Hand-over after the visit to a builder of bottling lines. They want a double-column gantry palletizer to sell with their own lines, 30 machines a year. It gathers film-wrapped packs into layers and stacks these on pallets. Their customers now do this by hand behind the wrapper, and can't find the people.

**Product**
- Packs of 24 PET bottles, 390 x 260 x 235 mm, 15 kg. The film tears if it is pinched or dragged over an edge.
- A layer is twelve packs, 1,170 x 1,040 mm, 180 kg.
- Block pallets of 1,200 x 1,000 x 150 mm. Five layers today, so 900 kg of packs. Lighter goods will come later, with loads up to 1.9 m tall, pallet included.
- 24,000 bottles an hour, pallet changes included.

**Interfaces**
- Packs arrive on two lines, 900 mm above the floor. One line comes in at 52 degrees to the other.
- Full pallets leave at 450 mm.
- A fork truck brings empty pallets, four at a time.
- Supply: three phases of 380 V, 18 kW at most. Air: 6 bar, G1/2.

**Site**
- Floor space 8.5 x 10 m, clear height 4.3 m. The machine may weigh 7 tonnes, without packs and pallets.
- Wet bottling hall: spilt drink, scraps of film.
- EN 415-4 applies. The site provides the fence and light curtains, and needs a connection for them.
- Nothing may come down when power or air fails. Fitters must be able to work safely under anything that is raised.

**Money**
- Build cost of no more than 180,000 euros. They assemble in their own hall. They won't pay for tooling that 30 machines a year can't carry.

**Design reasoning**

**What a layer asks for**

24,000 bottles an hour is 1,000 packs, or 83 layers: 43 s for each. A layer weighs 180 kg. At a friction of 0.4 it takes 180 x 9.81 x 0.4 = 706 N to slide it. That figure sizes everything that pushes a layer.

The gantry could grip the layer and carry it. It would then bear 1.8 kN and a clamp, and the film doesn't like being pinched. I let it sweep instead: a padded board comes down behind the finished layer and pushes it on to a flat plate.

The next choice is what moves up and down. If layers were made at the top and the pallet sank, packs would climb to 2,115 mm for a 1.9 m load. That is 1,215 mm above the lanes, or 4.5 m of floor at 15 degrees before any spacing or turning. So the layer rises. A platform between the columns lifts it, and a trolley plate carries it 1,400 mm over the pallet. Four bars close round the layer and the plate withdraws.

**Lifting on two columns**

Platform and trolley come to about 730 kg by estimate. Lifting them bare with a layer takes 8.9 kN, or 8.5 kW at 950 mm/s, too large a share of 18 kW. Two counterweights of about 290 kg each run inside the columns and leave about 3.2 kN. The 5.5 kW servo gives 35 N m x 22 x 0.95 / 0.140 m = 5.2 kN.

Two synchronised hoists would need a second servo, gearbox and amplifier. The cost aim decides for one gearmotor and a 60 mm shaft across the top beam, with a toothed belt at each column. At 1.6 kN per belt the unequal shaft lengths set the two sides only about 0.25 mm apart. Chains would need oil, close to the packs.

The pallet place lies 950 mm ahead of the belts that lift the platform. With rail blocks 620 mm apart, the layer loads each of the four by 1,766 x 950 / 620 / 2 = 1.4 kN. Even with all 8.9 kN at that place it would be 6.8 kN; they are rated at 49.5 kN. The side beams are 254 mm deep because one wall carries both the trolley's rail and, 135 mm higher, its belt shaft. Half a layer over the pallet bends a beam by about 0.1 mm at that place.

From buffer to buffer, the hoist runs from -300 to 1,870 mm about infeed height. At -266 the unladen plate's underside passes 6 mm over an empty pallet. Under a layer its tubes alone would sag by about 3 mm, and pallets vary in height, so the set-down height must be worked out from both before release. The upper overtravel switch trips 23 mm before the buffer. There the side beams stand 2,627 mm above the floor, so a 1.9 m load leaves beneath them with about 275 mm to spare.

**Trolley and bars**

The trolley plate is 3 mm stainless sheet on six tubes, and its front edge ramps down 25 mm to let the layer off. Its servo gives 1.4 kN through two belts against 706 N of drag. Three bars have guided 40 mm cylinders. The rear bar must hold the layer while the plate pulls back, yet be out of the way as the layer comes on. So it slides down at 25 degrees to the vertical on an 80 mm cylinder. Only 706 x sin 25 = 300 N acts along the rod, and the guide rods take the rest.

**The sweep**

The beam can't reach into the platform's path. The board therefore stands 610 mm ahead of its carriage, and the beam ends about 650 mm short of the platform. Travel is 2,715 mm. The servo gives 3.2 x 15 x 0.95 / 0.0382 = 1,190 N, which leaves about 480 N to accelerate.

The board must go back over the next packs. A vertical slide would need its own rails and a long outrigger to the board; an arm gives lift and reach in one. I use an arm and a tie rod, both 530 mm between pivots, as a parallelogram that keeps the board upright. An 80 mm cylinder stroke turns a rocker, which lifts the arm by 21 degrees and the board by 192 mm, 57 mm clear of the packs. The sweep presses the arm down, on to the cylinder's end stop.

**Getting packs into rows**

Slat chains bring the packs and take the 52 degree bend; a belt needs a cone drive there. Grippy belts then open gaps. On the wide grouping belt a finger catches a pack's corner, the belt swings the pack round, and a rail squares it. Rows close up against a beaded guide while the belt slides on beneath. A layer then rubs on this low-friction belt, and the loaded belt on its bed, at 0.3 each: (2 x 180 + 29) kg x 9.81 x 0.3 x 0.0635 m = 73 N m, from a gearmotor that gives 95. The same gearmotor drives both lanes and the roller that hands layers to the trolley, six in all.

Pallets ride on two roller chains. A full load, two pallets and both chains weigh about 1,020 kg: 1,020 x 9.81 x 0.25 x 0.065 = 163 N m of 225. Two forks lift the pallet stack off the lowest one.

**Steel without tooling**

At 30 a year no die or mould pays, so nearly everything is laser-cut plate, folded sheet or sawn tube. Each column is a folded 6.35 mm shell in two lengths, which suit a 2.5 m press brake. Milling rail seats on a finished column would need a very large machine. I face loose strips, stitch weld them against a straightedge, and take up the rest with shims at the blocks. Conveyor frames are bare 304 because of the spilt drink. Portal and gantry are painted S235, which is cheaper; they stand clear of the belts.

Motors, gearboxes, rails, bearings, belts, cylinders, chains and switchgear are bought.

**Cables and air**

One drag chain arches from the near column to the platform, and another runs from a tray on the gantry beam to the carriage. Five valve manifolds on a fieldbus sit near their cylinders, so each chain carries few lines. Tread plates cover the main floor crossing.

**Assembly and service**

Each column is anchored and takes its counterweight. The platform comes down between the columns, and trolley and bars are fitted to it. The top beam follows with its drive already built in; then the hoist belts. Conveyors are aligned to the portal, and gantry, arm and head come next. Cabinets, cables and floor covers finish it. For work below, locking pins through the columns hold the raised platform or the counterweights.

**Check against the brief**

- Rate: to be tested. Strokes at full speed, with a pallet change and no overlap, add up to about 27 s of the 43 s. Acceleration and the slow zones come on top.
- Packs, layer and pallet: met. The bars close to 1,170 x 1,040 mm, and the conveyor's guides leave 1,210 mm for the 1,200 mm pallet. The layer overhangs the pallet by 20 mm on each long side.
- Film: to be tested, mainly at the ramp and the turner's finger.
- Five layers, 900 kg: met, 163 of 225 N m.
- 1.9 m loads: met, about 275 mm clear.
- Infeed at 900 mm, the 52 degree line and outfeed at 450 mm: met.
- Four empty pallets: met; lifted, they reach up to 1,090 mm, and the guides to 1,360 mm.
- Supply: not shown. The motors total 13.6 kW, or about 17 kW drawn at an assumed 80 percent efficiency, and the 24 V supply adds 0.5 kW. The cabinets' cooling unit comes on top. Its draw and the motors' own efficiencies must be added up; above 18 kW, the control must keep some drives from running together. Air enters at G1/2, 6 bar.
- Floor and height: met, about 7.5 x 8.8 m of 8.5 x 10 m, and 3.86 m of 4.3 m.
- Mass: met by estimate, 5.7 of 7 tonnes empty, or 6.3 with 590 kg of packs and pallets; to be weighed.
- Wet hall: to be tested. The carbon-steel shafts need oil.
- EN 415-4: to be assessed. The stop circuit has two channels and takes in the fence and curtains.
- Power or air failure: the hoist brake holds 55 x 22 / 0.140 = 8.6 kN, against about 3.2 kN with a layer. Rod locks hold head, rear bar and magazine; these are to be tested. Missed at the pallet stop, which has no lock and can sink by 100 mm between the chains. Its cylinder must be changed for one with a rod lock. That one is longer, so its seat and the tube that releases the lock must be worked out.
- Work under raised parts: pins for platform and counterweights, to be load-tested. Missed for the head, the rear bar and the magazine's forks, which have rod locks but no pins and must be lowered first. If a lock slipped, the head could drop by 192 mm, and the rear bar and the forks could slide down by 200 mm. The head, the rear bar and both fork lifters must each get a pin that bears them raised, without air. Where each pin sits, how thick it must be and how a fitter reaches it must be worked out. Then they must be load-tested as well, the lifters' with the pallet stack on the forks.
- 30 a year: met; beyond drilling jigs, no process needs tooling.
- Cost: not costed. Parts and hours must be priced against the 180,000 euros before release. The single hoist drive, repeated gearmotors and stock steel serve it.

I see two weak spots, and both stay open. The bars close to one layer size, so another pattern needs packing pieces or other cylinders. The buyer has yet to tell us which layers the lighter goods will form. And no catch grips the rails if a hoist belt parts, so belt inspection matters. The platform needs such a catch at each column: missed. Without belts and counterweights the two would have to hold 8.9 kN, or 4.5 kN each, and more to stop a fall. What trips them when a belt parts, and how far the platform may drop before they grip, must be worked out. Then they must be tested with a full layer.

To the buyer: the model that follows still shows the machine without these catches, without the pallet stop's rod lock, and without the pins for the head, the rear bar and the fork lifters. Every one of them holds up its release. Please build no machine for use until they are drawn in and tested, and until the rod locks and the columns' pins have passed their tests.

design.py (build123d, millimetres) builds the pieces and their assembly, and ends with product, the parts list, where each made piece names the folder of its shop programs. Its other words: bodies: what moves as one, the first standing still; joins: how the copies of a body hold; joints: a tree, each at 0 in the pose drawn; stops: copies that meet at the end of a range; loops: pins that close a linkage; couples: gears, screws, belts and cables; followers: pushed along until they touch; cables: drawn only; order: each copy with the way it comes from, and how far; show: about six seconds of the product at work; stands: false if it is held, hung or bolted down; mounted: what a wall, door or bench holds; carries: the load of its use; yearly: how many are made in a year; spec: the ratings, loads, sizes and flows of such a product; drives: what moves each axis; tools: tool points with their payload. Part 1 of 7:

FILE: design.py
"""Double-column gantry palletizer for film-wrapped bottle packs.

Two lanes feed a wide grouping belt, on which a turner swings packs round and the rows close up against a guide. The gantry's head, which hangs on
a link arm and a tie rod, comes down behind each layer, sweeps it on to the trolley plate, and goes back raised over the next one. The hoist lifts
the layer, the trolley runs over the pallet, four bars square the layer and the plate withdraws.
X runs through the portal, Y from the near column to the far one; the origin is on the floor amid the columns.
"""
import math
from collections import defaultdict, namedtuple
from contextlib import contextmanager

from build123d import *


def grid(first, second):
    return [(u, v) for u in first for v in second]


def both(half, middle=0):
    return (middle - half, middle + half)


def row(count, pitch, middle=0):
    return [middle + (k - (count - 1) / 2) * pitch for k in range(count)]


def polar(radius, angle, centre=(0, 0)):
    return (centre[0] + radius * math.cos(math.radians(angle)), centre[1] + radius * math.sin(math.radians(angle)))


def ring(diameter, count, start=45):
    return [polar(diameter / 2, start + 360 * k / count) for k in range(count)]


def rail_length(limits, blocks, rail):
    return limits[1] - limits[0] + blocks[1] - blocks[0] + rail.block_length + 2 * rail.spare


# Stock sheet and plate
T2, T3, T5, T6, T10, T13, T16, T19, T25, T38, T102 = 1.9, 3.04, 4.76, 6.35, 9.53, 12.7, 15.88, 19.05, 25.4, 38.1, 101.6
INCH = 25.4
BEND_RADIUS = {T2: 2, T3: 4, T5: 6, T6: 12}

# Standard parts
CAP_HEAD = {3: (5.5, 2.5), 4: (7, 3), 5: (8.5, 4), 6: (10, 5), 8: (13, 6), 10: (16, 8), 12: (18, 10), 16: (24, 14), 20: (30, 17)}  # ISO 4762: head, key
BUTTON_HEAD = {5: (9.5, 2.75, 3), 6: (10.5, 3.3, 4), 8: (14, 4.4, 5)}  # ISO 7380: head, height, key
PITCH = {3: 0.5, 4: 0.7, 5: 0.8, 6: 1, 8: 1.25, 10: 1.5, 12: 1.75, 16: 2, 20: 2.5}
CLEAR = {3: 3.4, 4: 4.5, 5: 5.5, 6: 6.6, 8: 9, 10: 11, 12: 13.5, 16: 17.5, 20: 22}
KEY = {25: (8, 7, 4), 35: (10, 8, 5), 60: (18, 11, 7)}  # DIN 6885 by shaft: width, height, depth in the shaft
Rail = namedtuple("Rail", "width height screw sink top block_width block_length grid deep pitch spare")  # spare: rail beyond the blocks, as they meet a buffer
RAIL25 = Rail(23, 22, 6, 9, 40, 48, 84, 35, 10, 60, 15)
RAIL35 = Rail(34, 29, 8, 12, 55, 70, 112, 50, 14, 80, 30)
Belt = namedtuple("Belt", "pitch width back land tooth")  # back, land and tooth tip from the pitch line
AT10 = Belt(10, 25, 1.1, 0.9, 3.4)
AT20 = Belt(20, 50, 1.6, 1.4, 6.4)
BELT_PLAY = 0.4  # between the land of a belt and the pulley's tips
Guided = namedtuple("Guided", "width height length stroke rod guides bolts")  # air cylinders with two guide rods and a tool plate
GUIDED_40 = Guided(120, 54, 150, 100, 16, 72, 104)
TURNER_RAM = Guided(150, 66, 330, 200, 16, 90, 130)
GUIDED_80 = Guided(202, 92, 270, 200, 25, 140, 180)
TOOL_PLATE, TOOL_SCREWS = 22, (-25, 25)  # the plate's face ahead of the body, and its M8 holes
BUFFER_D, BUFFER_H, BUFFER_Z = 40, 40, 54  # it stands above the rail, and meets the carriage's plate
SEAT, SEAT_BAR = (INCH, 8), 0.375 * INCH  # a faced strip under each rail, stitch welded against a straightedge
SHAFT_D, KEY_TOP = 25, 15.5
END_THREAD = {8: 20, 12: 34}  # depth in the end of a spindle, by screw
Flange = namedtuple("Flange", "name bore shaft ring height bolts screw")
FLANGE_25 = Flange("Flange bearing", SHAFT_D, SHAFT_D, 36, 38, grid(both(49.5), [0]), 10)  # UCFL205
FLANGE_35 = Flange("Large flange bearing", 35, 1.375 * INCH, 47, 44, grid(both(65), [0]), 12)  # UCFL207, on bright bar
FLANGE_T, SHAFT_ROOM = 13, 15  # the wall behind a bearing is bored that much over the shaft
GEARBOX_W, GEAR_KEY_L, TORQUE_EYE, TORQUE_ARM_T, SHORT_GAP, LONG_GAP = 125, 80, (-125, 0), 13, 50, 100
TORQUE_POST_D = 1.5 * INCH
MOTOR_AXIS, MOTOR_END, COLLAR = (-15, GEARBOX_W / 2), 420, 10
PULLEY_TEETH, PULLEY_HUB, PULLEY_WALL, PULLEY_SCREW, PULLEY_KEY_L = 24, -31, 12.5, -23, 40
PULLEY_R = AT10.pitch * PULLEY_TEETH / (2 * math.pi)
BELT_OFF = 35  # from the wall that carries a pulley to the middle of its belt
DRIVE_CENTRES = 310  # of a gearmotor's short belt, which the play in the bearings' bolt holes tightens
IDLER_THROW, IDLER_END = 6, 18  # an idler's hub is eccentric on its clamping screw
SENSOR_L, SENSOR_PITCH = 70, 1  # M12 barrel sensors
CLAMP, CLAMP_SCREWS = (80, 56), grid(both(25), both(21))
SERVO_SCREWS, SERVO_PILOT = ring(112, 4), 68
VALVE_SCREWS, VALVE_SEAT, VALVE_BASE = grid(both(52), [0]), 15, 20
LEG, POST = (2 * INCH, 2 * INCH, 4.8), (3.5 * INCH, 3.5 * INCH, T6)
BELT_TOP = 900
FOOT_H, EARTH_Z = 70, 150  # floor to the pad of a leg, and to its earth stud

UP, DOWN, EAST, WEST, NORTH, SOUTH = (0, 0, 1), (0, 0, -1), (1, 0, 0), (-1, 0, 0), (0, 1, 0), (0, -1, 0)
SIDES, NEAR_FAR = (-1, 1), {-1: "near", 1: "far"}
CUT = Mode.SUBTRACT

# Columns
COLUMN_W, COLUMN_D, COLUMN_TOP, COLUMN_IN = 520, 220, 3450, 1190  # COLUMN_IN: the inner faces from the middle
COLUMN_Y, COLUMN_OUT, COLUMN_SEAM, COLUMN_LIP = COLUMN_IN + COLUMN_D / 2, COLUMN_IN + COLUMN_D, 2145, 62
SHELL_D = COLUMN_D - T2
SHELL_SEAM = 950
LOWER_SHELL, UPPER_SHELL = (T25, SHELL_SEAM), (SHELL_SEAM, COLUMN_TOP - T19)
LOCK_X, LOCK_LEVELS = both(105), (1760, 2080)
# For service, a pin in these holes of each column carries the raised platform on its head, or the counterweight on its shank.
LOCK_HOLES, LOCK_D, PIN_PARK = grid(LOCK_X, LOCK_LEVELS), 30, (-100, 28, 330)
HAND_HOLE = (COLUMN_D / 2, 3125)
LOWER_COVER_SCREWS, UPPER_COVER_SCREWS = grid(both(220), row(4, 660, 1085)), grid(both(220), row(3, 590, 2785))
COLUMN_TIES = (600, *LOCK_LEVELS, 2590)
ANCHORS = grid(both(310), both(250, COLUMN_D / 2)) + grid(both(100), both(250, COLUMN_D / 2))
BEAM_BOLTS, BEAM_DOWELS = grid(row(4, 45, -100), both(70)), grid((-160, -50), [0])
RAIL_PAD, RAIL_PAD_BAR = (3 * INCH, 16), 0.6875 * INCH  # faced, then stitch welded against a straightedge
SWITCH_BAR, SWITCH_Y, SWITCH_LEVELS, SWITCH_SCREWS = (380, 3280), COLUMN_IN + 42, (448, 2492), both(30)
SWITCH_PIVOT, SWITCH_LEVER, SWITCH_LEAN = 62, 98, 41  # each lever leans the way that the cam passes it

# Top beam; heights count from the column tops
BEAM_X, BEAM_SHOULDER, BEAM_H, BEAM_CLIP = (-258, 392), 260, 400, 125
BEAM_MID = sum(BEAM_X) / 2
LOWER_CHORD, UPPER_CHORD = (2.5 * INCH, 3 * INCH, T6), (2 * INCH, 3 * INCH, T6)
LOWER_CHORD_Z, UPPER_CHORD_Z = T13 + LOWER_CHORD[1] / 2, BEAM_SHOULDER - UPPER_CHORD[1] / 2
PANEL_L, PANEL_Z = 2 * COLUMN_OUT / 3, (32, BEAM_SHOULDER)
PANEL_SCREWS = grid(both(420), (LOWER_CHORD_Z, UPPER_CHORD_Z))
HOOD_SCREWS = grid(both(120, BEAM_MID), both(COLUMN_OUT / 2 - 200))
BOW_SCREWS = grid(both((BEAM_X[1] - BEAM_X[0] - UPPER_CHORD[0]) / 2, BEAM_MID), [0])
SEAT_L = 520

# Hoist
HOIST_RANGE, HOIST_BLOCKS = (-300, 1870), (700, 1320)  # from buffer to buffer; the first layer is set down at -266
# In the last 250 at each end the drive is held to 200 mm/s. The overtravel switches trip 23 before the buffers, and it then stops in 15.
SLOW_ZONE, HOIST_BUFFER, HOIST_STOP, STRIKER_Z = 250, (60, 50), 2.5 * INCH, 1000
HOIST_RAIL_X, HOIST_RAIL_L, RAIL_PADS = 195, 39 * RAIL35.pitch, 3
HOIST_RAIL_Z = COLUMN_TOP - 20 - HOIST_RAIL_L / 2
HOIST_TEETH, HOIST_SHAFT_D, HOIST_HUB, HOIST_KEY_L, MOTOR_KEY_L = 44, 60, 60, 56, 125
HOIST_BAR = 2.375 * INCH
HOIST_R = AT20.pitch * HOIST_TEETH / (2 * math.pi)
PILLOW_H, PILLOW_FOOT, PILLOW_BOLTS, PILLOW_RING = 69.8, 25, grid(both(92), [0]), (-25.4, 39.7)  # UCP212
PILLOW_OFFSET = HOIST_HUB / 2 + PILLOW_RING[1]
PEDESTAL = (2.5 * INCH, 4.5 * INCH, T6)
SHAFT_X, SHAFT_Z = 160, T13 + PEDESTAL[1] + T25 + T2 + PILLOW_H  # bearings and gearbox stand on shims, which bring them in line
RETURN_Z, RETURN_THROW = SHAFT_Z, 8  # above the floor, for a belt of 389 teeth
GEAR_Y, GEAR_W, GEAR_DROP, HOIST_MOTOR = 400, 170, SHAFT_Z - T13 - T2, (-225, -95)
GEAR_BOLTS = grid(both(PILLOW_BOLTS[1][0], 20), both(108))
WEIGHT_W, WEIGHT_H, WEIGHT_TOP = 390, 600, 2910
SHOE_T, SHOE_SCREWS = 12, grid([165], both(30))
GUIDE_BAR = (1.5 * INCH, 0.5 * INCH)
HOIST_CLAMP, HOIST_CLAMP_SCREWS = (100, 210), grid(both(38), row(3, 80))
WEIGHT_CLAMP, WEIGHT_CLAMP_SCREWS = (100, 164), grid(both(38), row(3, 60))
WEIGHT_CLAMP_Z, PLATFORM_CLAMP_Z = both(83, 175), 907

# Fittings of the portal
# A thin bar brings the air main to the top beam
DUCT, DUCT_X, DUCT_Z, DUCT_SCREWS = (1.5 * INCH, 1.5 * INCH, 3.2), (265, 2930), 150, (285, 320)
DUCT_Y, DUCT_POST_X, HOSE_EYES, HOSE_OFF = COLUMN_OUT + T13 + DUCT[0] / 2, DUCT_X[1] - 35, (930, 1930), LEG[1] / 2 + 6
BEACON_X, BEACON_Y, BEACON_Z = 415, -1385, 2200
WIRE_DUCT_Z, WIRE_DUCT_SCREWS = (1100, 1960), grid([BEACON_Y + 8], (1200, 1860))
AIR_UNIT_Z = 880
AIR_UNIT_SCREWS = grid([BEACON_Y + 8], both(48, AIR_UNIT_Z))

# Platform
CARRIAGE_OUT = COLUMN_IN - RAIL_PAD[1] - RAIL35.top - T2  # a shim on each block takes up the weldment's width
CARRIAGE_IN, ANCHOR_X = CARRIAGE_OUT - T13, SHAFT_X + HOIST_R + AT20.back
YOKE, CROSS_TUBE, SIDE_BEAM = (3 * INCH, 3.5 * INCH, 3.2), (3 * INCH, 3 * INCH, 4.8), (3 * INCH, 10 * INCH, T6)
UPRIGHT, UPRIGHT_X, UPRIGHT_Z = (3 * INCH, 6 * INCH, 4.8), (-230, 90), (745, COLUMN_TOP - HOIST_BUFFER[1] - HOIST_RANGE[1] - YOKE[1])
TOP_BUFFER = (UPRIGHT_X[1], CARRIAGE_IN - UPRIGHT[1] / 2)
YOKE_Z = UPRIGHT_Z[1] + YOKE[1] / 2
SIDE_OUT = CARRIAGE_IN - UPRIGHT[1]
SIDE_IN, SIDE_X, SIDE_Z = SIDE_OUT - SIDE_BEAM[0], (-795, 2260), 907
SIDE_TOP = SIDE_Z + SIDE_BEAM[1] / 2
SPINE, CAM_NOSE = (3 * INCH, 3 * INCH, T6), (COLUMN_IN - 37, 747)
STAY, STAY_RUN, STAY_RISE = (1.5 * INCH, 1.5 * INCH, 3.2), 480, 450

# Trolley and centring bars
TROLLEY_X, TROLLEY_STROKE, TROLLEY_BLOCKS, TROLLEY_RAIL_Z = (-800, 500), 1400, (-650, 350), 835
TROLLEY_RANGE, TROLLEY_STRIKERS = (-10, TROLLEY_STROKE + 10), (-705, TROLLEY_X[1])
RAMP_X, RAMP_DROP = (450, 580), 25
TROLLEY_RAIL_L, TROLLEY_RAIL_X = rail_length(TROLLEY_RANGE, TROLLEY_BLOCKS, RAIL25), (sum(TROLLEY_RANGE) + sum(TROLLEY_BLOCKS)) / 2
CHEEK_IN, TROLLEY_RIB = SIDE_IN - SEAT[1] - RAIL25.top - T2 - T6, (2 * INCH, INCH, 2.4)
TROLLEY_IDLER_X, TROLLEY_SHAFT_X, TROLLEY_SHAFT_Z, TROLLEY_CLAMP_X = -430, 2050, 970, 440
TROLLEY_BELT_Y, TROLLEY_RUN_Z = SIDE_IN - T13 - BELT_OFF, TROLLEY_SHAFT_Z - PULLEY_R
STACK_X, LAYER = sum(TROLLEY_X) / 2 + TROLLEY_STROKE, (1170, 1040)
BEARING_Y = SIDE_OUT + T13
# Each pulley of the cross shaft runs between two bearings. The inner one's pad butts on the end tube, and the pulley slides toward it to bare its keyseat
BEARING_PAD, KEY_ROOM = (140, 72), 45
INNER_BEARING_Y, END_TUBE_X = TROLLEY_BELT_Y + PULLEY_HUB - KEY_ROOM - 2 - T13, TROLLEY_SHAFT_X + (BEARING_PAD[0] + CROSS_TUBE[0]) / 2

# The trolley's drive hangs on the near side beam. It turns the near belt, and that the cross shaft; a jack screw moves it along its slots to tighten the belt.
STUB, SIDE_MOTOR = (TROLLEY_IDLER_X, TROLLEY_SHAFT_Z), (TROLLEY_IDLER_X, TROLLEY_SHAFT_Z - DRIVE_CENTRES)
SIDE_PLATE_SCREWS, SIDE_SPACER_X, SIDE_SPACER_Z = grid((-710, -640, -305), both(85, SIDE_Z)), -552, (745, 1015)
STUB_D, SIDE_SPACER, SCREW_RELIEF = FLANGE_35.bore, (3 * INCH, 4 * INCH, T6), 28  # the stub shaft reaches through the beam to its overhung pulley
SIDE_CHEEK_Y, SIDE_CHEEK_SCREWS, SIDE_BELT_Y = -BEARING_Y - SIDE_SPACER[1], grid(both(20, SIDE_SPACER_X), (785, 975)), -BEARING_Y - 80
CROSS_BAR, CROSS_BAR_Z = (1.5 * INCH, 2.5 * INCH, 3.2), 1245
BAR_L, BAR_PAD_T, REAR_BAR_L = 1000, 8, 1100

# The rear bar runs on a slant: it comes down behind the layer, and when raised stands 85 clear of the stack.
REAR_LEAN, REAR_BAR_TOP, REAR_SHELF, REAR_FLANGE = 25, 1283, 45, 96
REAR_FACE = STACK_X - LAYER[0] / 2 - GUIDED_80.stroke * math.sin(math.radians(REAR_LEAN))
REAR_AT = polar(-REAR_FLANGE, REAR_LEAN, polar(-TOOL_PLATE, REAR_LEAN - 90, (REAR_FACE - REAR_SHELF, REAR_BAR_TOP)))
PLATFORM_VALVES = (220, 0, YOKE_Z + SPINE[1] / 2)

# The platform's drag chain
CHAIN_Y, CHAIN_W, CHAIN_H, CHAIN_R, CHAIN_ARCH = -1270, 110, 50, 215, (-510, 2070)
CHAIN_PITCH = 2 * CHAIN_R * math.sin(math.radians(9))
CHAIN_FIXED_Z, CHAIN_MOVING_Z = CHAIN_ARCH[1] - 7 * CHAIN_PITCH, CHAIN_ARCH[1] - 16 * CHAIN_PITCH
POST_X, POST_Z = CHAIN_ARCH[0] - CHAIN_R - CHAIN_H / 2 - 5 - T3, (925, 1830)
POST_SCREWS, CHAIN_SCREWS = grid(both(35), row(3, 67, 1094)), grid(both(25), [CHAIN_MOVING_Z - 35])
CHAIN_END_T, CHAIN_END_SCREWS = 10, grid([-35], both(20))

# Infeed lanes: a slat chain, then a green pacing belt. x = 0 is a lane's middle in its pieces.
LANE_X, LANE_HALF, LANE_Y, LANE_Z = (-3210, -2650), 215, (-4070, -1392), (615, 895)
LANE_OUT = LANE_HALF + T10
LANE_TIES = (-3950, -2600, -1550)
GREEN_W, GREEN_T, ROLLER_R, DRUM_R = 340, 3, 25, 2.5 * INCH
GREEN_NOSE, GREEN_TAIL = grid((-1420, -3255), [BELT_TOP - GREEN_T - ROLLER_R])
GREEN_DRUM, GREEN_SNUB = (-3070, 690), (-2955, 775)
SLAT_W, SLAT_T, SLAT_PITCH, SLAT_TEETH = 190, 4, 38.1, 16
SLAT_PINS = SLAT_PITCH / math.sin(math.pi / SLAT_TEETH)  # the pitch circle
SPROCKET_R, TAIL_R = SLAT_PINS / 2 + 3, 64  # to the underside of the slats
SLAT_SECTION = [(both(SLAT_W / 2), (0, SLAT_T))] + [(sorted((side * 11, side * x)), z) for side in SIDES for x, z in ((21, (-10, 0)), (28, (-13, -10)))]  # slat, hinge and tabs
TRACK_W, TRACK_Z, TRACK_SCREWS, CORNER_SCREWS = 196, (BELT_TOP - SLAT_T - 25, BELT_TOP - SLAT_T), both(65), (4, 26, 48)
TRACK_SLOT = [(both(22), (TRACK_Z[1] - 9, TRACK_Z[1])), (both(30), (TRACK_Z[1] - 16, TRACK_Z[1] - 9))]  # it guides the hinges and holds the tabs down
SPROCKET = (-3390, BELT_TOP - SLAT_T - SPROCKET_R)
TAIL_Z, TAIL_HALF, SKIRT_Z = BELT_TOP - SLAT_T - TAIL_R, 100, (750, BELT_TOP - 1)
SLAT_BED, TAIL_GAP = (TRACK_Z[0] - T5, TRACK_Z[0]), TAIL_R + 6
RETURN_SHOES = [(-4040, 820), (-3725, 820), (LANE_Y[0] + 20, TAIL_Z - TAIL_R - 20), (-3725, 710)]  # the chain returns between the upper and the lower pair
STRAIGHT_TAIL, CURVE_R, CURVE_ANGLE, CURVE_TAIL = 1710, 1070, 52, 110
HEAD_TRACK, TAIL_TRACK = (LANE_Y[0], SPROCKET[0] - 80), (LANE_Y[0] - STRAIGHT_TAIL + TAIL_GAP, LANE_Y[0])
DRUM_WALL, LANE_DRUM_L, DISC_INSET = 3.2, 360, 12
LANE_GUARD, LANE_GUARD_Y, LANE_GUARD_CABLE = (100, 625, 770, 890), (-2400, -2010), 820  # the box: depth, then its heights

GUIDE_Z, GUIDE_IN, GUIDE_T, GUIDE_POST_X, BRACKET_Z = 960, 210, 20, 255, 870
ROD_D, LONG_ROD, SHORT_ROD, ROD_THREAD, GUIDE_POST_H = 12.7, 230, 44, 12.5, 70
CROSS_CLAMP_D, CROSS_CLAMP_Z, CROSS_CLAMP_SCREW = 30, (-52, 22), -38  # from the rod
GUIDES = {  # span and the places of the rods
    "Short roller guide": ((-4070, -3320), (-4040, -3540)),
    "Guide rail": ((-3200, -1525), (-2750, -1700)),
    "Middle roller guide": ((-4070, -1450), (-3850, -2750, -1600)),
    "Long roller guide": ((-5780, -1525), (-5560, -4920, -3750, -2880, -1710)),
    "Rear roller guide": ((-3650, -2190), (-3380, -2830, -2280)),
}
CURVE_RODS, ROD_RELIEF = (18, 44), (7.8, 2.65)
MAST_D, MAST_Z = 19.05, (BRACKET_Z, 1135)
EYES = ((-3535, -4200, 975), (-2930, -5020, 1070))
REFLECTORS = ((-2930, -4245, 1130), (-2930, -1880, 1138), (-2945, -1475, 1215))
BEAM_MASTS = (EYES[0][:2], (-3490, -1960), (-3490, -1790))  # one opposite each reflector
BEAM_CLAMPS, BEAM_AXIS = (1045, 1045, 1119), (-27, 70)

# The grouping belt on its slider bed, and the pallet conveyor, share their frame and take-up
WIDE_HALF, WIDE_W, WIDE_T, WIDE_DRUM_L, WIDE_ROLLER_R = 635, 1240, 5, 1260, 40
WIDE_OUT = WIDE_HALF + T10
STRAND_X, STRAND_W, STRAND_H, STRAND_TEETH, STRAND_LINKS = 560, 32, 21, 16, 464  # two roller chains 16B-1 with straight plates
STRAND_R, STRAND_TAIL, STRAND_HUB = INCH / 2 / math.sin(math.pi / STRAND_TEETH), 2800, (-8, 32)
Wide = namedtuple("Wide", "name x top drum roller ties motor_side gap drops")  # gap: from the side plate to the gearmotor; drops: from the top to the driven and the idle axis
GROUPING = Wide("Grouping", -2830, BELT_TOP, -1310, 605, (-1050, -330, 400), -1, SHORT_GAP, (WIDE_T + DRUM_R, WIDE_T + WIDE_ROLLER_R))
# The pallet conveyor has three places: magazine, stack and full pallet
PALLET_LINE = Wide("Pallet", STACK_X, 450, STRAND_TAIL - (STRAND_LINKS - STRAND_TEETH) * INCH / 2, STRAND_TAIL, row(5, 1300, -30), 1, LONG_GAP, [STRAND_R + STRAND_H / 2] * 2)
WIDE_DEPTH = 215
TAKE_UP, TAKE_UP_BLOCK, JACK_LUG, JACK_Z, JACK_L = (-12, 32), 40, -90, 18, 120  # the idle axis is jacked along its slots
STRAND_BEAM, STRAND_BEAM_L, STRAND_BEAM_TOP = (4 * INCH, 2 * INCH, 3.2), 2740, PALLET_LINE.top - STRAND_H - 8
STRAND_SCREWS, PALLET_TIE_TOP = grid([STRAND_X + 32], row(5, 650)), PALLET_LINE.top - WIDE_DEPTH + LEG[1]
PALLET_GUIDES, PALLET_END, PALLET_STOP_Z, PALLET_STOP_FACE = (0, -2260), -2875, 395, 60
END_STOP_Y = LAYER[1] / 2 + 2 + GUIDE_T
# At half its stroke the turner's finger catches a pack's corner, 270 past the lane's guides, and the belt swings the pack round it.
# The rest of the stroke lays the squaring rail against the pack's long side.
TURNER, TURNER_SHELF, TURNER_CATCH, TURNER_FOOT = (-3480, -1107, 926), ((-3900, -3465), (-1470, -880)), 100, 10
PADDLE_Y, PADDLE_Z, FINGER_D, SQUARING_RAIL = (-58, 310), (4, 84), 1.25 * INCH, (0.5 * INCH, INCH)

# Forming table. A driven roller hands the layer over the gap to the trolley plate
TRANSFER_R, TRANSFER_L, TRANSFER_SLANT = 1.5 * INCH, 1160, 105
TRANSFER = (TROLLEY_X[0] - 60, BELT_TOP - TRANSFER_R)
TRANSFER_MOTOR = polar(DRIVE_CENTRES, TRANSFER_SLANT, TRANSFER)
TABLE_X, TABLE_Y, TABLE_LEGS = (GROUPING.x + WIDE_OUT + 3, TRANSFER[0] - 30), (-600, 745), grid((-2050, -950), both(500))
TABLE_UNDER, TABLE_GUIDE_Y, TABLE_GUIDE_H = BELT_TOP - T5 - LEG[1], LAYER[1] / 2 + 8, 70
TRANSFER_BACK, TRANSFER_BELT_Y = TABLE_Y[1] + 2 * T10 + LEG[1], TABLE_Y[1] + T10 + 17.5
TRANSFER_POST_X, TRANSFER_EDGE, TRANSFER_Z = -1020, TRANSFER[0] + 38, (760, 1215)
EYE_ROD, EYE_ROD_Z, GAP_EYE_Z = (-830, 738), (TRANSFER_Z[1] + T13, 2290), 1700  # its eye sees a pack that hangs over the rising platform's edge

# Pallet magazine
PALLET, MAGAZINE_Y = (1200, 1000, 150), 2350
MAGAZINE_HALF, MAGAZINE_TOP, MAGAZINE_PANEL_Z = (WIDE_OUT + LEG[0] / 2, 540), 1650, (990, 1360)
# A truck drives the stack in from +Y, between flared guides, up to the end panels. From there the tines meet the openings of 800 and 1000 pallets alike.
MAGAZINE_GUIDE, MAGAZINE_END, FORK_Y, TINES = PALLET[0] / 2 + 8, PALLET[1] / 2 + 5, -68, (170, 230)
MAGAZINE_GUIDE_Z, STATION_SCREWS, STATION_Z = (PALLET_LINE.top - WIDE_T, MAGAZINE_PANEL_Z[1]), grid(both(26), [0]), 1220
# The forks rise one pallet, go in, lift the stack 40 off the lowest pallet, and set it on the chains when that has left.
FORK_X, FORK_Z, FORK_TIP = 937, PALLET_LINE.top + 88, 287
LIFTER_X, LIFTER_Z, MAGAZINE_VALVES = WIDE_OUT + T13, FORK_Z - T13 - TOOL_PLATE, (2080, 330)

# Gantry frame
GANTRY_BEAM, GANTRY_X, GANTRY_Y, GANTRY_Z = (4 * INCH, 10 * INCH, 0.3125 * INCH), (-4290, -1630), 80, 1582
GANTRY_FACE, GANTRY_BACK = both(GANTRY_BEAM[0] / 2, GANTRY_Y)
GANTRY_UNDER, GANTRY_TOP = both(GANTRY_BEAM[1] / 2, GANTRY_Z)
STAND_X, STAND_CORNER_Y, STAND_RAIL_Z = -3840, -1430, 615
BRACE, BRACE_RUN, BRACE_RISE = (2.5 * INCH, 2.5 * INCH, 4.8), 930, 545
TRAY_X, TRAY_Z, TRAY_BRACKETS = (-3635, -1145), (1786, 1846), (-3590, -3100, -2400, -1738)
GANTRY_VALVES = (-3755, GANTRY_BACK + 45, 1735)
BEAM_PLUGS = [(-2730, GANTRY_Z + 28), (-2500, GANTRY_Z - 32)]  # screws shut the holes that vent the beam while it is welded
RAIL_VENTS, LEG_CABLE_HOLE = [(-1250, STAND_RAIL_Z + 15), (-1305, STAND_RAIL_Z - 20)], (0, 590)

SLIM, SLIM_Y, REAR_POSTS, REAR_LEG_X = (1.75 * INCH, 1.75 * INCH, 4.8), 900, (-2700, -1790), -1240
GIRDER_X, GIRDER_UNDER = (REAR_POSTS[0] - 45, REAR_LEG_X + 55), GANTRY_Z - BRACE[1] / 2 - POST[1]
REAR_Y, REAR_TUBE_L = SLIM_Y - (SLIM[1] + POST[1]) / 2, GIRDER_UNDER - FOOT_H - T19  # leg and outrigger are the same tube
OUTRIGGER_Y = REAR_Y - POST[0] - REAR_TUBE_L
TIE_FLANGE, TIE_SCREWS = (120, 110), grid(both(46), both(42))
ARCH_X, ARCH_UNDER = -850, 1752  # the white angle frame at the far end

# Travel
CARRIAGE_X, BOARD_FACE = -2220, 845  # the board's face, ahead of the carriage
SWEEP = (-2075, sum(TROLLEY_X) / 2 - LAYER[0] / 2 - CARRIAGE_X - BOARD_FACE)  # from behind the grouping belt until the layer is on the trolley
TRAVEL_RANGE, TRAVEL_BLOCKS, TRAVEL_RAILS = (SWEEP[0] - 10, SWEEP[1] + 10), (-60, 52), both(95, GANTRY_Z)
TRAVEL_RAIL_L, TRAVEL_RAIL_X = rail_length(TRAVEL_RANGE, TRAVEL_BLOCKS, RAIL25), CARRIAGE_X + (sum(TRAVEL_RANGE) + sum(TRAVEL_BLOCKS)) / 2
TRAVEL_STRIKERS, TRAVEL_STOP_H, TRAVEL_BUFFER = ((212, GANTRY_Z + 22), (-92, GANTRY_Z - 22)), 40, 22  # the buffers lie between the rails
END_REACH, TRAVEL_AXLE, END_COVER_SCREWS = 175, (120, 1685), grid([T19 / 2], both(60))  # from each end of the beam
TRAVEL_BELT_Y, TRAVEL_RUN_Z, TRAVEL_CLAMP_X = GANTRY_BACK - BELT_OFF, TRAVEL_AXLE[1] + PULLEY_R, -22
LOOP_CENTRE, LOOP_R, LOOP_W, LOOP_H, MAST_X = 285, 110, 80, 36, 0
LOOP_SLOPE, LOOP_FIXED, RUN_SCREWS = 18, -3540, grid([0], both(14))
MAST_TOP, MAST_SCREWS = 2165, grid([MAST_X], both(18, TRAVEL_BELT_Y))

# Carriage, linkage and head; x counts from CARRIAGE_X, and every pivot lies along Y
CARRIAGE_BACK = GANTRY_FACE - SEAT[1] - RAIL25.top
CARRIAGE_FACE, CARRIAGE_EDGES, CARRIAGE_Z, CARRIAGE_VALVES = CARRIAGE_BACK - T16, (-115, 235), (1385, 1845), (170, 1820)
PIVOT_D, PIVOT_BAR, PIVOT_THREAD, PIVOT_PLAY = 20, 0.8125 * INCH, 24, 0.5
BUSH_D, BUSH_PRESS, BUSH_L, BUSH_FLANGE = 24, 0.04, 10, (28, 2)  # ISO 2795 flanged bush 20 x 24 x 12, pressed in over a sizing mandrel
EYE_BORE, EYE_W, EYE_REACH, EYE_SHANK = 12, 16, 36, 54  # ISO 12240-4 rod end, series K; the reach is to the face of its lock nut
SHOULDER_SCREW = {12: (18, 9, 6, 10, 16), 16: (24, 11, 8, 12, 18), 20: (30, 14, 10, 16, 22)}  # ISO 7379: head, its height, key, thread, its length
PIVOT_SPAN = 285
CHEEK_Y, CHEEK_TOP = CARRIAGE_FACE - PIVOT_SPAN, 1635
HUB, HUB_D, HUB_THROW, HUB_FACE, BARREL = (-58, 1562), 132, polar(52, 45), CHEEK_Y - T13 - T25, (3.25 * INCH, 4.8)
ARM_ROOT, ARM_L, ARM_SLANT = (-60, 1435), 530, 15
ARM_TUBE, ARM_BAR, ARM_BARS, ARM_LUG = (2.25 * INCH, 4.8), (46, T19, 45), (-110, -260), (250, 80)  # a bar: depth, thickness, how far above the pivot tube it ends
HEAD_PIVOT, TIE_ROOT = polar(ARM_L, -ARM_SLANT, ARM_ROOT), (HUB[0] + HUB_THROW[0], HUB[1] + HUB_THROW[1])
TIE_END = polar(ARM_L, -ARM_SLANT, TIE_ROOT)  # arm and tie rod are a parallelogram, which keeps the board upright
# The cylinder pushes the rocker down by 80, and the drop link pulls the arm up by 21 degrees: the board rises 192, to 57 above the packs.
ROCKER, ROCKER_LEVERS, ROCKER_D, ROCKER_BACK = (52, 1690), (100, 120), 110, ARM_BARS[0] - T19 / 2 + T25
ROCKER_FACE, ROCKER_SEAT, ROCKER_SCREWS = ROCKER_BACK - T25, ROCKER_BACK + BUSH_FLANGE[1] + 0.3, ring(96, 4)
RAM_STROKE, RAM_L, RAM_EYE_W, RAM_PORTS = 80, 295, 21, (115, 275)
TRUNNION, TRUNNION_SCREWS, TRUNNION_SEAT = (20, 45, 20), grid(both(21), [11.5]), 3  # pin, from the axis, above the shelf
ROCKER_TILT = math.degrees(math.asin(RAM_STROKE / 2 / ROCKER_LEVERS[0]))
RAM_PIN, RAM_Y, RAM_Z = polar(-ROCKER_LEVERS[0], -ROCKER_TILT, ROCKER), ROCKER_FACE - RAM_EYE_W / 2 - 2, CARRIAGE_Z[1] + TRUNNION[2]
LINK_TOP, LINK_FOOT = polar(ROCKER_LEVERS[1], -ROCKER_TILT, ROCKER), polar(ARM_LUG[1], 90 - ARM_SLANT, polar(ARM_LUG[0], -ARM_SLANT, ARM_ROOT))
HEAD_Y, HEAD_Z, HEAD_BASE, HEAD_TIP, HEAD_FLANGE = HUB_FACE - EYE_W - T10, (1005, 1490), (345, 625), (466, 520), 60
PUSH_BOARD, BOARD_Y, BOARD_Z = (2 * INCH, 7 * INCH, 3.2), (-790, 490), 1089
BOARD_BACK = BOARD_FACE - BAR_PAD_T - PUSH_BOARD[0]
STRUT_AT = (HEAD_Y + T10 / 2, 1060)

# Cabinets
CABINET_X, CABINET_Y, CABINET_Z = (-610, -10), (-4064, -2280), (100, 1900)
BAY, BAY_Y, DOOR_D, DOOR_GAP, SIDE_LIP = 800, {"control": -2680, "drive": -3480}, 20, 5, 52
CASE_X, CASE_Z = (CABINET_X[0] + DOOR_D + DOOR_GAP, CABINET_X[1] - T2), (CABINET_Z[0] + T2, CABINET_Z[1] - T2)
CASE_MID, CASE_HALF = sum(CASE_X) / 2, (CASE_X[1] - CASE_X[0]) / 2
HINGE_Y, HINGE_Z, LATCH, LATCH_SCREWS = BAY / 2 - DOOR_GAP - DOOR_D / 2, row(3, 700, 1000), (-335, 1055), grid([0], (-45, -105))
CAM_X = DOOR_D + DOOR_GAP + T2 + 0.05  # behind the door's face
CAM_RAMP, CAM_TURN = 8, 135  # degrees
SILL, SEAL = 30, (12, 6.7)  # the door's rim squeezes the seal by a quarter
RIM = (BAY - 2 * SIDE_LIP + SEAL[0], CASE_Z[1] - CASE_Z[0] - 2 * SILL + SEAL[0])
EYE_Y = -92
EYE_BOLTS, COOLER_SCREWS = [(-550, BAY_Y["control"] + EYE_Y), (-170, BAY_Y["drive"] + EYE_Y)], grid(both(250), (300, 1700))
AIR_UNIT_L, G_HALF = 180, 20.96
ENTRY_Z = 190
ENTRY_HOLES, ENTRY_SCREWS = [grid(row(14, 24), [z]) for z in row(3, 30, ENTRY_Z)], grid(both(192), both(38, ENTRY_Z))
ISOLATOR_Z, ISOLATOR_SCREWS = 1500, grid(both(45), both(70))  # on the far end wall
FLOOR_DUCT, FLOOR_DUCT_AT, FLOOR_DUCT_H, FLOOR_RAMP, BRANCH_DUCT = (590, 550), (-1510, -1950), 40, 70, (830, 170)  # length and width of the tread

# Switchgear: width, height, depth, bay, and the places on that bay's mounting plate
GEAR_FACE = CASE_X[1] - 32
Gear = namedtuple("Gear", "width height depth bay spots")
SWITCHGEAR = {
    "Breaker row": Gear(360, 90, 75, "control", [(-90, 1640)]),
    "Contactor": Gear(60, 120, 125, "control", grid((-250, -160), [1340])),
    "Safety relay": Gear(45, 100, 115, "control", [(-40, 1340)]),
    "Power supply": Gear(85, 125, 130, "control", [(170, 1340)]),
    "Controller": Gear(480, 140, 120, "control", [(-30, 1020)]),
    "Terminal row": Gear(480, 60, 50, "control", [(-30, 620)]),
    "Hoist drive": Gear(130, 300, 210, "drive", [(220, 1250)]),
    "Servo drive": Gear(75, 200, 180, "drive", grid(row(2, 110, 20), [1250])),
    "Inverter": Gear(70, 150, 140, "drive", grid(row(7, 88), [750])),
    "Drive breaker row": Gear(540, 90, 80, "drive", [(-20, 420)]),
    "Braking resistor": Gear(340, 90, 90, "drive", [(80, 1660)]),
}

# Console: a box that leans back, drawn with its face on z = 0
CONSOLE_AT, CONSOLE_TURN, CONSOLE_Z, CONSOLE_LEAN = (-3923, -2755), -68, 1084, 30
CONSOLE_W, CONSOLE_H, CONSOLE_D = 335, 296, 150
LID, LID_RIM = (366, 326), 22  # it overhangs the box all round
CONSOLE_LEG, CONSOLE_LEG_WALL, CONSOLE_LEGS = 1.5 * INCH, 3.2, both(118)
CONSOLE_SEAT = polar(-CONSOLE_D / 2, 180 - CONSOLE_LEAN, polar(-CONSOLE_H / 2, 90 - CONSOLE_LEAN, (0, CONSOLE_Z)))  # the middle of its floor
FACE_SCREWS = grid(both(140), both(CONSOLE_H / 2 - 19))
SCREEN, SCREEN_SCREWS = (-15, 14), grid(both(78), both(64))
BUTTON_X, BUTTONS = 118, dict(zip(("Mode selector", "Start button", "Stop button", "Reset button", "Emergency stop"), row(5, -46, -6)))
BOARD, BOARD_AT, BOARD_SCREWS, BOARD_T, SPACER_H = (100, 56), (-30, -60), grid(both(45), both(23)), 1.6, 10
BOARD_PLUGS, BOARD_ROW = (35, 23, 11, 0, -14, -30), 18
BOARD_PINS, BOARD_PITCH = (2, 4, 2, 2, 4, 5), (2.5, 2.5, 2.5, 2.5, 2, 2.5)  # plugs with different pin-outs don't fit each other
CONSOLE_GLAND = (60, -CONSOLE_D / 2)

# The work: packs of 6 x 4 bottles, and pallets
BOTTLE_PITCH, PACK = 65, (390, 260, 235)
BOTTLE = [(0, 0), (27, 0), (32, 12), (32, 155), (27, 185), (13, 215), (15, 217), (15, PACK[2]), (0, PACK[2])]
QUEUE = [(LANE_X[0], -3865), (LANE_X[0], -2805), (LANE_X[0], -1805), (LANE_X[1], -4370), (-2540, -700)]
QUEUE_ON_CURVE, TURNED_PACK = 42, (-3108, -730)


# Features. Each works along one axis; its points are (y, z) for "X", (x, z) for "Y" and (x, y) for "Z".

def across(axis, at=0):
    return {"X": Plane.YZ.offset(at), "Y": Plane.XZ.offset(-at), "Z": Plane.XY.offset(at)}[axis]


def pull(sketch, axis, span, mode=Mode.ADD):
    """Extrudes a sketch along the axis, from span[0] to span[1]."""
    extrude(across(axis, min(span)) * sketch, amount=abs(span[1] - span[0]), dir={"X": EAST, "Y": NORTH, "Z": UP}[axis], mode=mode)


def prism(axis, points, span, r=0, mode=Mode.ADD):
    with BuildSketch() as outline:
        with BuildLine():
            Polyline(*points, close=True)
        make_face()
        if r:
            fillet(outline.vertices(), r)
    pull(outline.sketch, axis, span, mode)


def pads(axis, size, points, span, r=0, mode=Mode.ADD):
    """A rectangle of that size about each point."""
    with BuildSketch() as outline:
        with Locations(*points):
            RectangleRounded(*size, r) if r else Rectangle(*size)
    pull(outline.sketch, axis, span, mode)


def slab(x, y, z, mode=Mode.ADD):
    pads("Z", (abs(x[1] - x[0]), abs(y[1] - y[0])), [(sum(x) / 2, sum(y) / 2)], z, mode=mode)


def rounds(axis, d, span, points=((0, 0),), mode=Mode.ADD):
    with BuildSketch() as outline:
        with Locations(*points):
            Circle(d / 2)
    pull(outline.sketch, axis, span, mode)


def holes(axis, d, points=((0, 0),), span=(-6000, 6000)):
    rounds(axis, d, span, points, CUT)


def hexagon(flats, span, mode=Mode.ADD):
    with BuildSketch() as outline:
        RegularPolygon(flats / 2, 6, major_radius=False)
    pull(outline.sketch, "Z", span, mode)


def tube(axis, section, span):
    """A hollow section (width, height, wall) about the axis, with corners of 1.5 walls."""
    width, height, wall = section
    with BuildSketch() as outline:
        RectangleRounded(width, height, 1.5 * wall)
        RectangleRounded(width - 2 * wall, height - 2 * wall, 0.5 * wall, mode=CUT)
    pull(outline.sketch, axis, span)


def turned(profile, mode=Mode.ADD):
    """Revolves (radius, z) points about Z."""
    with BuildSketch(Plane.XZ) as outline:
        with BuildLine():
            Polyline(*profile, close=True)
        make_face()
    revolve(outline.sketch, Axis.Z, mode=mode)


def folded(axis, corners, t, span):
    """Bent sheet: one face runs through the corners, and the metal lies to their left."""
    points = [Vector(p) for p in corners]
    ways = [(b - a).normalized() for a, b in zip(points, points[1:])]
    lefts = [Vector(-w.Y, w.X) for w in ways]
    others = [p + (a + b) * (t / (1 + a.dot(b))) for p, a, b in zip(points, [lefts[0], *lefts], [*lefts, lefts[-1]])]
    with BuildSketch() as outline:
        with BuildLine():
            Polyline(*points, *others[::-1], close=True)
        make_face()
        for k in range(1, len(points) - 1):
            outer, inner = (points[k], others[k]) if ways[k - 1].cross(ways[k]).Z > 0 else (others[k], points[k])
            fillet(outline.vertices().sort_by_distance(inner)[0], BEND_RADIUS[t])
            fillet(outline.vertices().sort_by_distance(outer)[0], BEND_RADIUS[t] + t)
    pull(outline.sketch, axis, span)


def keyseat(d, middle, length):
    """A DIN 6885 seat on the +X side of a shaft along Z."""
    width, _, depth = KEY[d]
    with BuildSketch() as outline:
        with Locations((0, middle)):
            SlotOverall(length, width, rotation=90)
    pull(outline.sketch, "X", (d / 2 - depth, d), CUT)


def key_top(d):
    """How far a DIN 6885 key stands from the axis of its shaft."""
    return d / 2 + KEY[d][1] - KEY[d][2]


def keyed_bore(d, span):
    """A bore along Z with its DIN 6885 keyway toward +X."""
    width, height, depth = KEY[d]
    holes("Z", d, span=span)
    slab((0, d / 2 + height - depth + 0.3), both(width / 2 + 0.02), span, CUT)


def tooth_grooves(axis, belt, count, face, way):
    """Grooves along Y for a belt's teeth, sunk that way from the face at that level of the axis."""
    root, along = 0.74 * belt.pitch, row(count, belt.pitch)
    with BuildSketch() as outline:
        with Locations(*(grid(along, [0]) if axis == "Z" else grid([0], along))):
            SlotCenterToCenter(belt.width + 1, root, rotation=90 * (axis == "Z"))
    pull(outline.sketch, axis, (face, face + way * (belt.tooth - belt.land + 0.2)), CUT)


def belt_loop(wheels, offset):
    """The face inside a belt that runs clockwise round wheels (u, v, radius); a negative radius presses on its back."""
    wheels = [(Vector(u, v), r + offset) for u, v, r in wheels]
    runs = []
    for (a, ra), (b, rb) in zip(wheels, wheels[1:] + wheels[:1]):
        normal = (b - a).normalized().rotate(Axis.Z, math.degrees(math.acos((ra - rb) / (b - a).length)))
        runs.append((a + normal * ra, b + normal * rb))
    with BuildSketch() as outline:
        with BuildLine():
            for (start, end), (following, _) in zip(runs, runs[1:] + runs[:1]):
                Line(start, end)
                TangentArc(end, following, tangent=end - start)
        make_face()
    return outline.sketch


# Standard parts and families of bought units

def make_cap_screw(d, length):
    head, key = CAP_HEAD[d]
    with BuildPart() as screw:
        turned([(0, -length), (d / 2, -length), (d / 2, 0), (head / 2, 0), (head / 2, d), (0, d)])
        hexagon(key, (d / 2, d), CUT)
    return screw.part


def make_button_screw(d, length):
    head, height, key = BUTTON_HEAD[d]
    with BuildPart() as screw:
        turned([(0, -length), (d / 2, -length), (d / 2, 0), (head / 2, 0), (head / 2, 0.25 * height), (0.3 * head, height), (0, height)])
        hexagon(key, (0.4 * height, height), CUT)
    return screw.part


def make_jack_screw():
    with BuildPart() as screw:
        hexagon(18, (0, 7.5))
        rounds("Z", 12, (-JACK_L, 0))
    return screw.part


def make_nut(d, flats, height):
    with BuildPart() as nut:
        hexagon(flats, (0, height))
        holes("Z", d)
    return nut.part


def make_spindle_washer():
    with BuildPart() as washer:
        rounds("Z", 37, (0, 3))
        holes("Z", 21)
    return washer.part


def make_anchor_bolt():
    with BuildPart() as bolt:
        hexagon(30, (3, 16))
        rounds("Z", 45, (0, 3))
        rounds("Z", 20, (1 - T25, 0))
    return bolt.part


def make_anchor_sleeve():
    with BuildPart() as sleeve:
        rounds("Z", 28, (0, T25 - 1))  # the length of bolt and sleeve that stands in the floor is left off
        holes("Z", 20)
    return sleeve.part


def parallel_key(d, length):
    width, height, depth = KEY[d]
    with BuildPart() as key:
        with BuildSketch(across("X", d / 2 - depth)):
            SlotOverall(length - 0.4, width, rotation=90)
        extrude(amount=height)
    return key.part


def rail_holes(length, rail=RAIL25):
    return row(int((length - 30) // rail.pitch) + 1, rail.pitch)


def rail_seat(length):
    with BuildPart() as strip:
        slab(both(length / 2), both(SEAT[0] / 2), (-SEAT[1], 0))
        holes("Z", RAIL25.screw, grid(rail_holes(length), [0]))
    return strip.part


def shim(size, d, points):
    """Its gauge is chosen at assembly, from 0.3 to 3.4; it is drawn at the middle."""
    with BuildPart() as plate:
        pads("Z", size, [(0, 0)], (0, T2), r=3)
        holes("Z", d, points)
    return plate.part


def rail_section(rail, play):
    w, waist, h = rail.width / 2 + play, 0.36 * rail.width + play, rail.height
    half = [(w, 0), (w, 0.45 * h), (waist, 0.58 * h), (waist, 0.68 * h), (w, 0.8 * h), (w, h + play)]
    return half + [(-y, z) for y, z in half[::-1]]


def profile_rail(rail, length):
    """Along X, on z = 0."""
    spots = grid(rail_holes(length, rail), [0])
    with BuildPart() as bar:
        prism("X", rail_section(rail, 0), both(length / 2))
        holes("Z", rail.screw + 1, spots)
        holes("Z", CAP_HEAD[rail.screw][0] + 1, spots, (rail.height - rail.sink, rail.height))
    return bar.part


def block_holes(rail, centres=((0, 0),)):
    return [spot for u, v in centres for spot in grid(both(rail.grid / 2, u), both(rail.grid / 2, v))]


def rail_block(rail):
    with BuildPart() as block:
        slab(both(0.35 * rail.block_length), both(rail.block_width / 2), (6, rail.top))
        slab(both(rail.block_length / 2), both(rail.block_width / 2 - 1), (6, rail.top - 2))  # end caps and wipers
        prism("X", rail_section(rail, 0.05), both(rail.block_length), mode=CUT)
        holes("Z", rail.screw, block_holes(rail), (rail.top - rail.deep, rail.top))
    return block.part


def pitch_radius(belt, teeth):
    return belt.pitch * teeth / (2 * math.pi)


def toothed_rim(belt, teeth):
    """The flanged rim of a timing pulley about Z, centred on z = 0."""
    r, half = pitch_radius(belt, teeth), belt.width / 2 + 1
    with BuildSketch() as outline:
        Circle(r - belt.land)
        with PolarLocations(r - belt.land, teeth, 180 / teeth):
            Rectangle(2 * (belt.tooth - belt.land), 0.6 * belt.pitch, mode=CUT)
    pull(outline.sketch, "Z", both(half))
    for side in SIDES:
        rounds("Z", 2 * r + 8, (side * half, side * (half + 1.5)))


def timing_belt(belt, teeth, centres):
    """A loop round pulleys at the origin and at x = centres; each run bears where it meets its pulley. Its teeth are left off"""
    r = pitch_radius(belt, teeth)
    wheels = [(0, 0, r), (centres, 0, r)]
    with BuildPart() as loop:
        pull(belt_loop(wheels, belt.back), "Z", both(belt.width / 2))
        pull(belt_loop(wheels, BELT_PLAY - belt.land), "Z", both(belt.width / 2), CUT)
        slab((r, centres), (-r, belt.land - r), both(belt.width / 2))
        slab((0, centres - r), (r, r - belt.land), both(belt.width / 2))
    return loop.part


def guided_holes(size):
    return grid((-20, 20 - size.length), both(size.bolts / 2))


def guided_body(size):
    """On z = 0, its front at x = 0; the rods run out toward +X."""
    with BuildPart() as body:
        pads("X", (size.width, size.height), [(0, size.height / 2)], (-size.length, 0), r=4)
        pads("X", (5, 6), grid(both(18), [size.height]), (-size.length, 0), mode=CUT)  # slots of the reed switches
        holes("X", size.rod + 0.06, grid((0, *both(size.guides / 2)), [size.height / 2]), (4 - size.length, 0))
        holes("Z", CLEAR[8], guided_holes(size))
        rounds("Z", 14, (size.height, size.height + 14), grid((-45, 45 - size.length), [0]))  # flow controls
    return body.part


def guided_rods(size):
    with BuildPart() as rods:
        pads("X", (size.width - 2, size.height - 6), [(0, size.height / 2)], (TOOL_PLATE - 14, TOOL_PLATE), r=3)
        rounds("X", size.rod, (4 - size.length, TOOL_PLATE - 14), grid((0, *both(size.guides / 2)), [size.height / 2]))
        holes("X", 8, grid(TOOL_SCREWS, [size.height / 2]))
    return rods.part


def make_guided_cylinder_body():
    return guided_body(GUIDED_40)


def make_guided_cylinder_rods():
    return guided_rods(GUIDED_40)


def make_rail_block():
    return rail_block(RAIL25)


def make_buffer():
    with BuildPart() as buffer:
        turned([(0, -9), (4, -9), (4, 0), (BUFFER_D / 2, 0), (BUFFER_D / 2, BUFFER_H - 3), (BUFFER_D / 2 - 3, BUFFER_H), (0, BUFFER_H)])
    return buffer.part


def make_stop_lug():
    """Stands on z = 0; the buffer screws into its face at x = 0."""
    with BuildPart() as lug:
        slab((-T25, 0), both(18), (0, BUFFER_Z + 17))
        holes("X", 8, [(0, BUFFER_Z)])
    return lug.part


def make_switch_lug():
    """Its sensor looks along +Z; it is welded on toward +X."""
    with BuildPart() as lug:
        slab((-17, 63), both(17), (-T6, 0))
        holes("Z", 12.5)
    return lug.part


def make_eye_lug():
    return make_switch_lug()


def make_proximity_switch():
    with BuildPart() as switch:
        turned([(0, -SENSOR_L), (5, -SENSOR_L), (5, 8 - SENSOR_L), (6, 8 - SENSOR_L), (6, 0), (0, 0)])
    return switch.part


def make_barrel_eye():
    return make_proximity_switch()


def make_set_screw(d, length):
    with BuildPart() as screw:
        rounds("Z", d, (-length, 0))
        hexagon(d / 2, (-d / 3, 0), CUT)
    return screw.part


def make_flange_bearing_housing(unit):
    (left, _), (right, _), boss = *unit.bolts, unit.ring / 2 + 16
    with BuildPart() as housing:
        pull(belt_loop([(left, 0, 15.5), (0, 0, boss), (right, 0, 15.5), (0, 0, boss)], 0), "Z", (0, FLANGE_T))
        turned([(0, FLANGE_T), (boss - 2, FLANGE_T), (boss - 4, unit.height - 11), (0, unit.height - 11)])
        holes("Z", unit.ring + 0.06)
        holes("Z", CLEAR[unit.screw], unit.bolts)
    return housing.part

def make_flange_bearing_inner_ring(unit):
    with BuildPart() as inner:
        rounds("Z", unit.ring, (2, unit.height))
        holes("Z", unit.bore)
        holes("X", 6, [(0, unit.height - 5)], (0, unit.ring))
    return inner.part


def bevel_gearbox(bore=SHAFT_D):
    """About its hollow shaft, from z = 0; the motor's flange faces +X and the torque arm points to -X."""
    prism("Z", [(-72, -85), (95, -85), (95, 55), (45, 75), (-45, 75), (-72, 45)], (8, GEARBOX_W - 8), r=12)
    turned([(0, 0), (56, 0), (60, 8), (60, GEARBOX_W - 8), (56, GEARBOX_W), (36, GEARBOX_W), (34, GEARBOX_W - 6), (0, GEARBOX_W - 6)])
    holes("Z", 7, ring(94, 6, 0), (GEARBOX_W - 10, GEARBOX_W))
    pads("Y", (26, 26), grid((-50, 70), (24, GEARBOX_W - 24)), (-93, -80), r=5)
    pads("Z", (90, 40), [(TORQUE_EYE[0] + 25, 0)], (0, TORQUE_ARM_T), r=18)
    rounds("X", 122, (95, 120), [MOTOR_AXIS])
    holes("Z", CLEAR[10], [TORQUE_EYE])
    holes("Z", bore + 20.06)


def make_gearmotor_case(bore=SHAFT_D):
    y, z = MOTOR_AXIS
    with BuildPart() as case:
        bevel_gearbox(bore)
        with BuildSketch(across("X", 120)):
            with Locations(MOTOR_AXIS):
                Circle(66)
                with PolarLocations(70, 24):
                    Rectangle(20, 4)  # cooling fins
        extrude(amount=185)
        with BuildSketch(Plane((0, y, z), x_dir=EAST, z_dir=UP)):
            Polygon((305, 0), (MOTOR_END - 5, 0), (MOTOR_END - 5, 58), (MOTOR_END, 60), (MOTOR_END, 66), (MOTOR_END - 28, 83), (305, 83), align=None)
        revolve(axis=Axis((0, y, z), EAST))  # fan cowl
        pads("X", (12, 12), [p for p in grid(row(6, 16, y), row(6, 16, z)) if math.dist(p, MOTOR_AXIS) < 48], (MOTOR_END - 9, MOTOR_END), mode=CUT)
        pads("Z", (105, 95), [(215, y)], (z + 55, z + 120), r=8)  # terminal box
        pads("Z", (111, 101), [(215, y)], (z + 120, z + 135), r=10)
        rounds("X", 24, (143, 165), [(y, z + 102)])  # gland
    return case.part


def make_gearmotor_hollow_shaft(bore=SHAFT_D):
    with BuildPart() as shaft:
        rounds("Z", bore + 20, (-COLLAR, GEARBOX_W))
        keyed_bore(bore, (-COLLAR, GEARBOX_W))
        holes("Y", 6, [(0, -COLLAR / 2)])
    return shaft.part


def make_servo_gearmotor_case():
    y, z = MOTOR_AXIS
    with BuildPart() as case:
        bevel_gearbox()
        pads("X", (116, 116), [MOTOR_AXIS], (120, 330), r=16)
        rounds("X", 96, (330, 375), [MOTOR_AXIS])  # brake and encoder
        rounds("Z", 28, (z, z + 90), grid([300], both(22, y)))  # power and feedback plugs
    return case.part


def make_servo_gearmotor_hollow_shaft():
    return make_gearmotor_hollow_shaft()


def make_gearmotor_key():
    return parallel_key(SHAFT_D, GEAR_KEY_L)


def make_pulley_key():
    return parallel_key(SHAFT_D, PULLEY_KEY_L)


def torque_post(length):
    with BuildPart() as post:
        rounds("Z", TORQUE_POST_D, (0, length))
        holes("Z", 10, span=(length - 20, length))
        holes("Z", 8.5, span=(length - 26, length))
    return post.part


def make_long_torque_post():
    return torque_post(LONG_GAP)


def ground_shaft(d, span, lead_in=0.3):
    turned([(0, span[0]), (d / 2 - lead_in, span[0]), (d / 2, span[0] + 1.5), (d / 2, span[1] - 1.5), (d / 2 - lead_in, span[1]), (0, span[1])])


def motor_shaft(span, pulley):
    """Runs in two bearings that span apart; the gearmotor's wall is at z = 0, and the pulley's key that far behind it."""
    with BuildPart() as shaft:
        ground_shaft(SHAFT_D, (-span - FLANGE_25.height - 3, SHORT_GAP + GEARBOX_W))
        keyseat(SHAFT_D, -pulley, PULLEY_KEY_L)
        keyseat(SHAFT_D, SHORT_GAP + GEARBOX_W / 2, GEAR_KEY_L)
    return shaft.part


def make_drive_belt():
    return timing_belt(AT10, PULLEY_TEETH, DRIVE_CENTRES)


def make_drive_pulley(bore=SHAFT_D):
    with BuildPart() as pulley:
        toothed_rim(AT10, PULLEY_TEETH)
        rounds("Z", bore + 2 * PULLEY_WALL, (PULLEY_HUB, 0))
        keyed_bore(bore, both(40))
        holes("X", 6, [(0, PULLEY_SCREW)], (0, 40))
    return pulley.part


def make_stub_pulley():
    return make_drive_pulley(STUB_D)


def make_idler_pulley():
    with BuildPart() as pulley:
        toothed_rim(AT10, PULLEY_TEETH)
        holes("Z", 40.06)
    return pulley.part


def make_idler_spindle():
    """A spanner turns it about its screw to tighten the belt; the screw then clamps its foot at that angle."""
    with BuildPart() as spindle:
        rounds("Z", 40, (-BELT_OFF, IDLER_END))
        hexagon(46, (-BELT_OFF, 12 - BELT_OFF))
        holes("Z", 12.5, [(0, IDLER_THROW)])
    return spindle.part


def make_idler_pad():
    with BuildPart() as pad:
        pads("Z", (56, 56), [(0, 0)], (0, T13), r=4)
        holes("Z", 12, [(0, IDLER_THROW)])
    return pad.part


def servo_motor(start, way):
    """A servo along Z: 80 flange, stator, brake and encoder cap, and two plugs toward +X."""
    pads("Z", (80, 80), [(0, 0)], (start, start + 12 * way), r=16)
    pads("Z", (78, 78), [(0, 0)], (start + 12 * way, start + 120 * way), r=18)
    rounds("Z", 70, (start + 120 * way, start + 150 * way))
    rounds("X", 20, (30, 60), [(0, start + 100 * way), (0, start + 135 * way)])


def make_belt_servo_case():
    with BuildPart() as case:
        rounds("Z", SERVO_PILOT - 0.05, (0, 4))
        pads("Z", (96, 96), [(0, 0)], (-10, 0), r=8)
        rounds("Z", 90, (-70, 0))
        servo_motor(-70, -1)
        holes("Z", CLEAR[6], SERVO_SCREWS, (-10, 0))
        holes("Z", SHAFT_D + 0.06, span=(-40, 4))
    return case.part


def make_belt_servo_shaft():
    with BuildPart() as shaft:
        ground_shaft(SHAFT_D, (-38, T13 + BELT_OFF + 14))
        slab((0, KEY_TOP), both(KEY[SHAFT_D][0] / 2), both(PULLEY_KEY_L / 2, T13 + BELT_OFF - 9))
    return shaft.part


def belt_clamp(hole, face, way):
    with BuildPart() as plate:
        pads("Z", CLAMP, [(0, 0)], (0, T10), r=4)
        tooth_grooves("Z", AT10, 7, face, way)
        holes("Z", hole, CLAMP_SCREWS)
    return plate.part


def make_belt_clamp():
    return belt_clamp(CLEAR[6], 0, 1)


def make_tapped_belt_clamp():
    return belt_clamp(6, T10, -1)


def make_valve_manifold():
    with BuildPart() as manifold:
        slab(both(60), both(30), (0, VALVE_BASE))
        pads("Z", (19, 56), grid(row(4, 21), [0]), (VALVE_BASE, 52), r=2)
        rounds("Z", 13, (52, 62), grid(row(4, 21), both(14)))
        holes("Z", CLEAR[6], VALVE_SCREWS)
        holes("Z", 11, VALVE_SCREWS, (VALVE_SEAT, VALVE_BASE))
    return manifold.part


def make_levelling_foot():
    with BuildPart() as foot:
        turned([(0, 0), (50, 0), (50, 8), (18, 22), (8, 24), (8, FOOT_H + 45), (0, FOOT_H + 45)])
        hexagon(24, (22, 36))
        hexagon(24, (FOOT_H - 8, FOOT_H))  # lock nut
        holes("Z", CLEAR[8], grid(both(39), [0]))  # for floor screws
    return foot.part


def make_earth_stud():
    with BuildPart() as stud:
        turned([(0, 0), (6, 0), (6, 4), (3, 4), (3, 16), (0, 16)])
        hexagon(10, (4, 9))
    return stud.part


def make_leg_pad():
    with BuildPart() as pad:
        pads("Z", LEG[:2], [(0, 0)], (FOOT_H, FOOT_H + T16), r=5)
        holes("Z", 16)
    return pad.part


def length_of_tube(axis, section, span):
    with BuildPart() as part:
        tube(axis, section, span)
    return part.part


def round_tube(section, span):
    """Diameter and wall, along Z."""
    with BuildPart() as length:
        rounds("Z", section[0], span)
        holes("Z", section[0] - 2 * section[1])
    return length.part
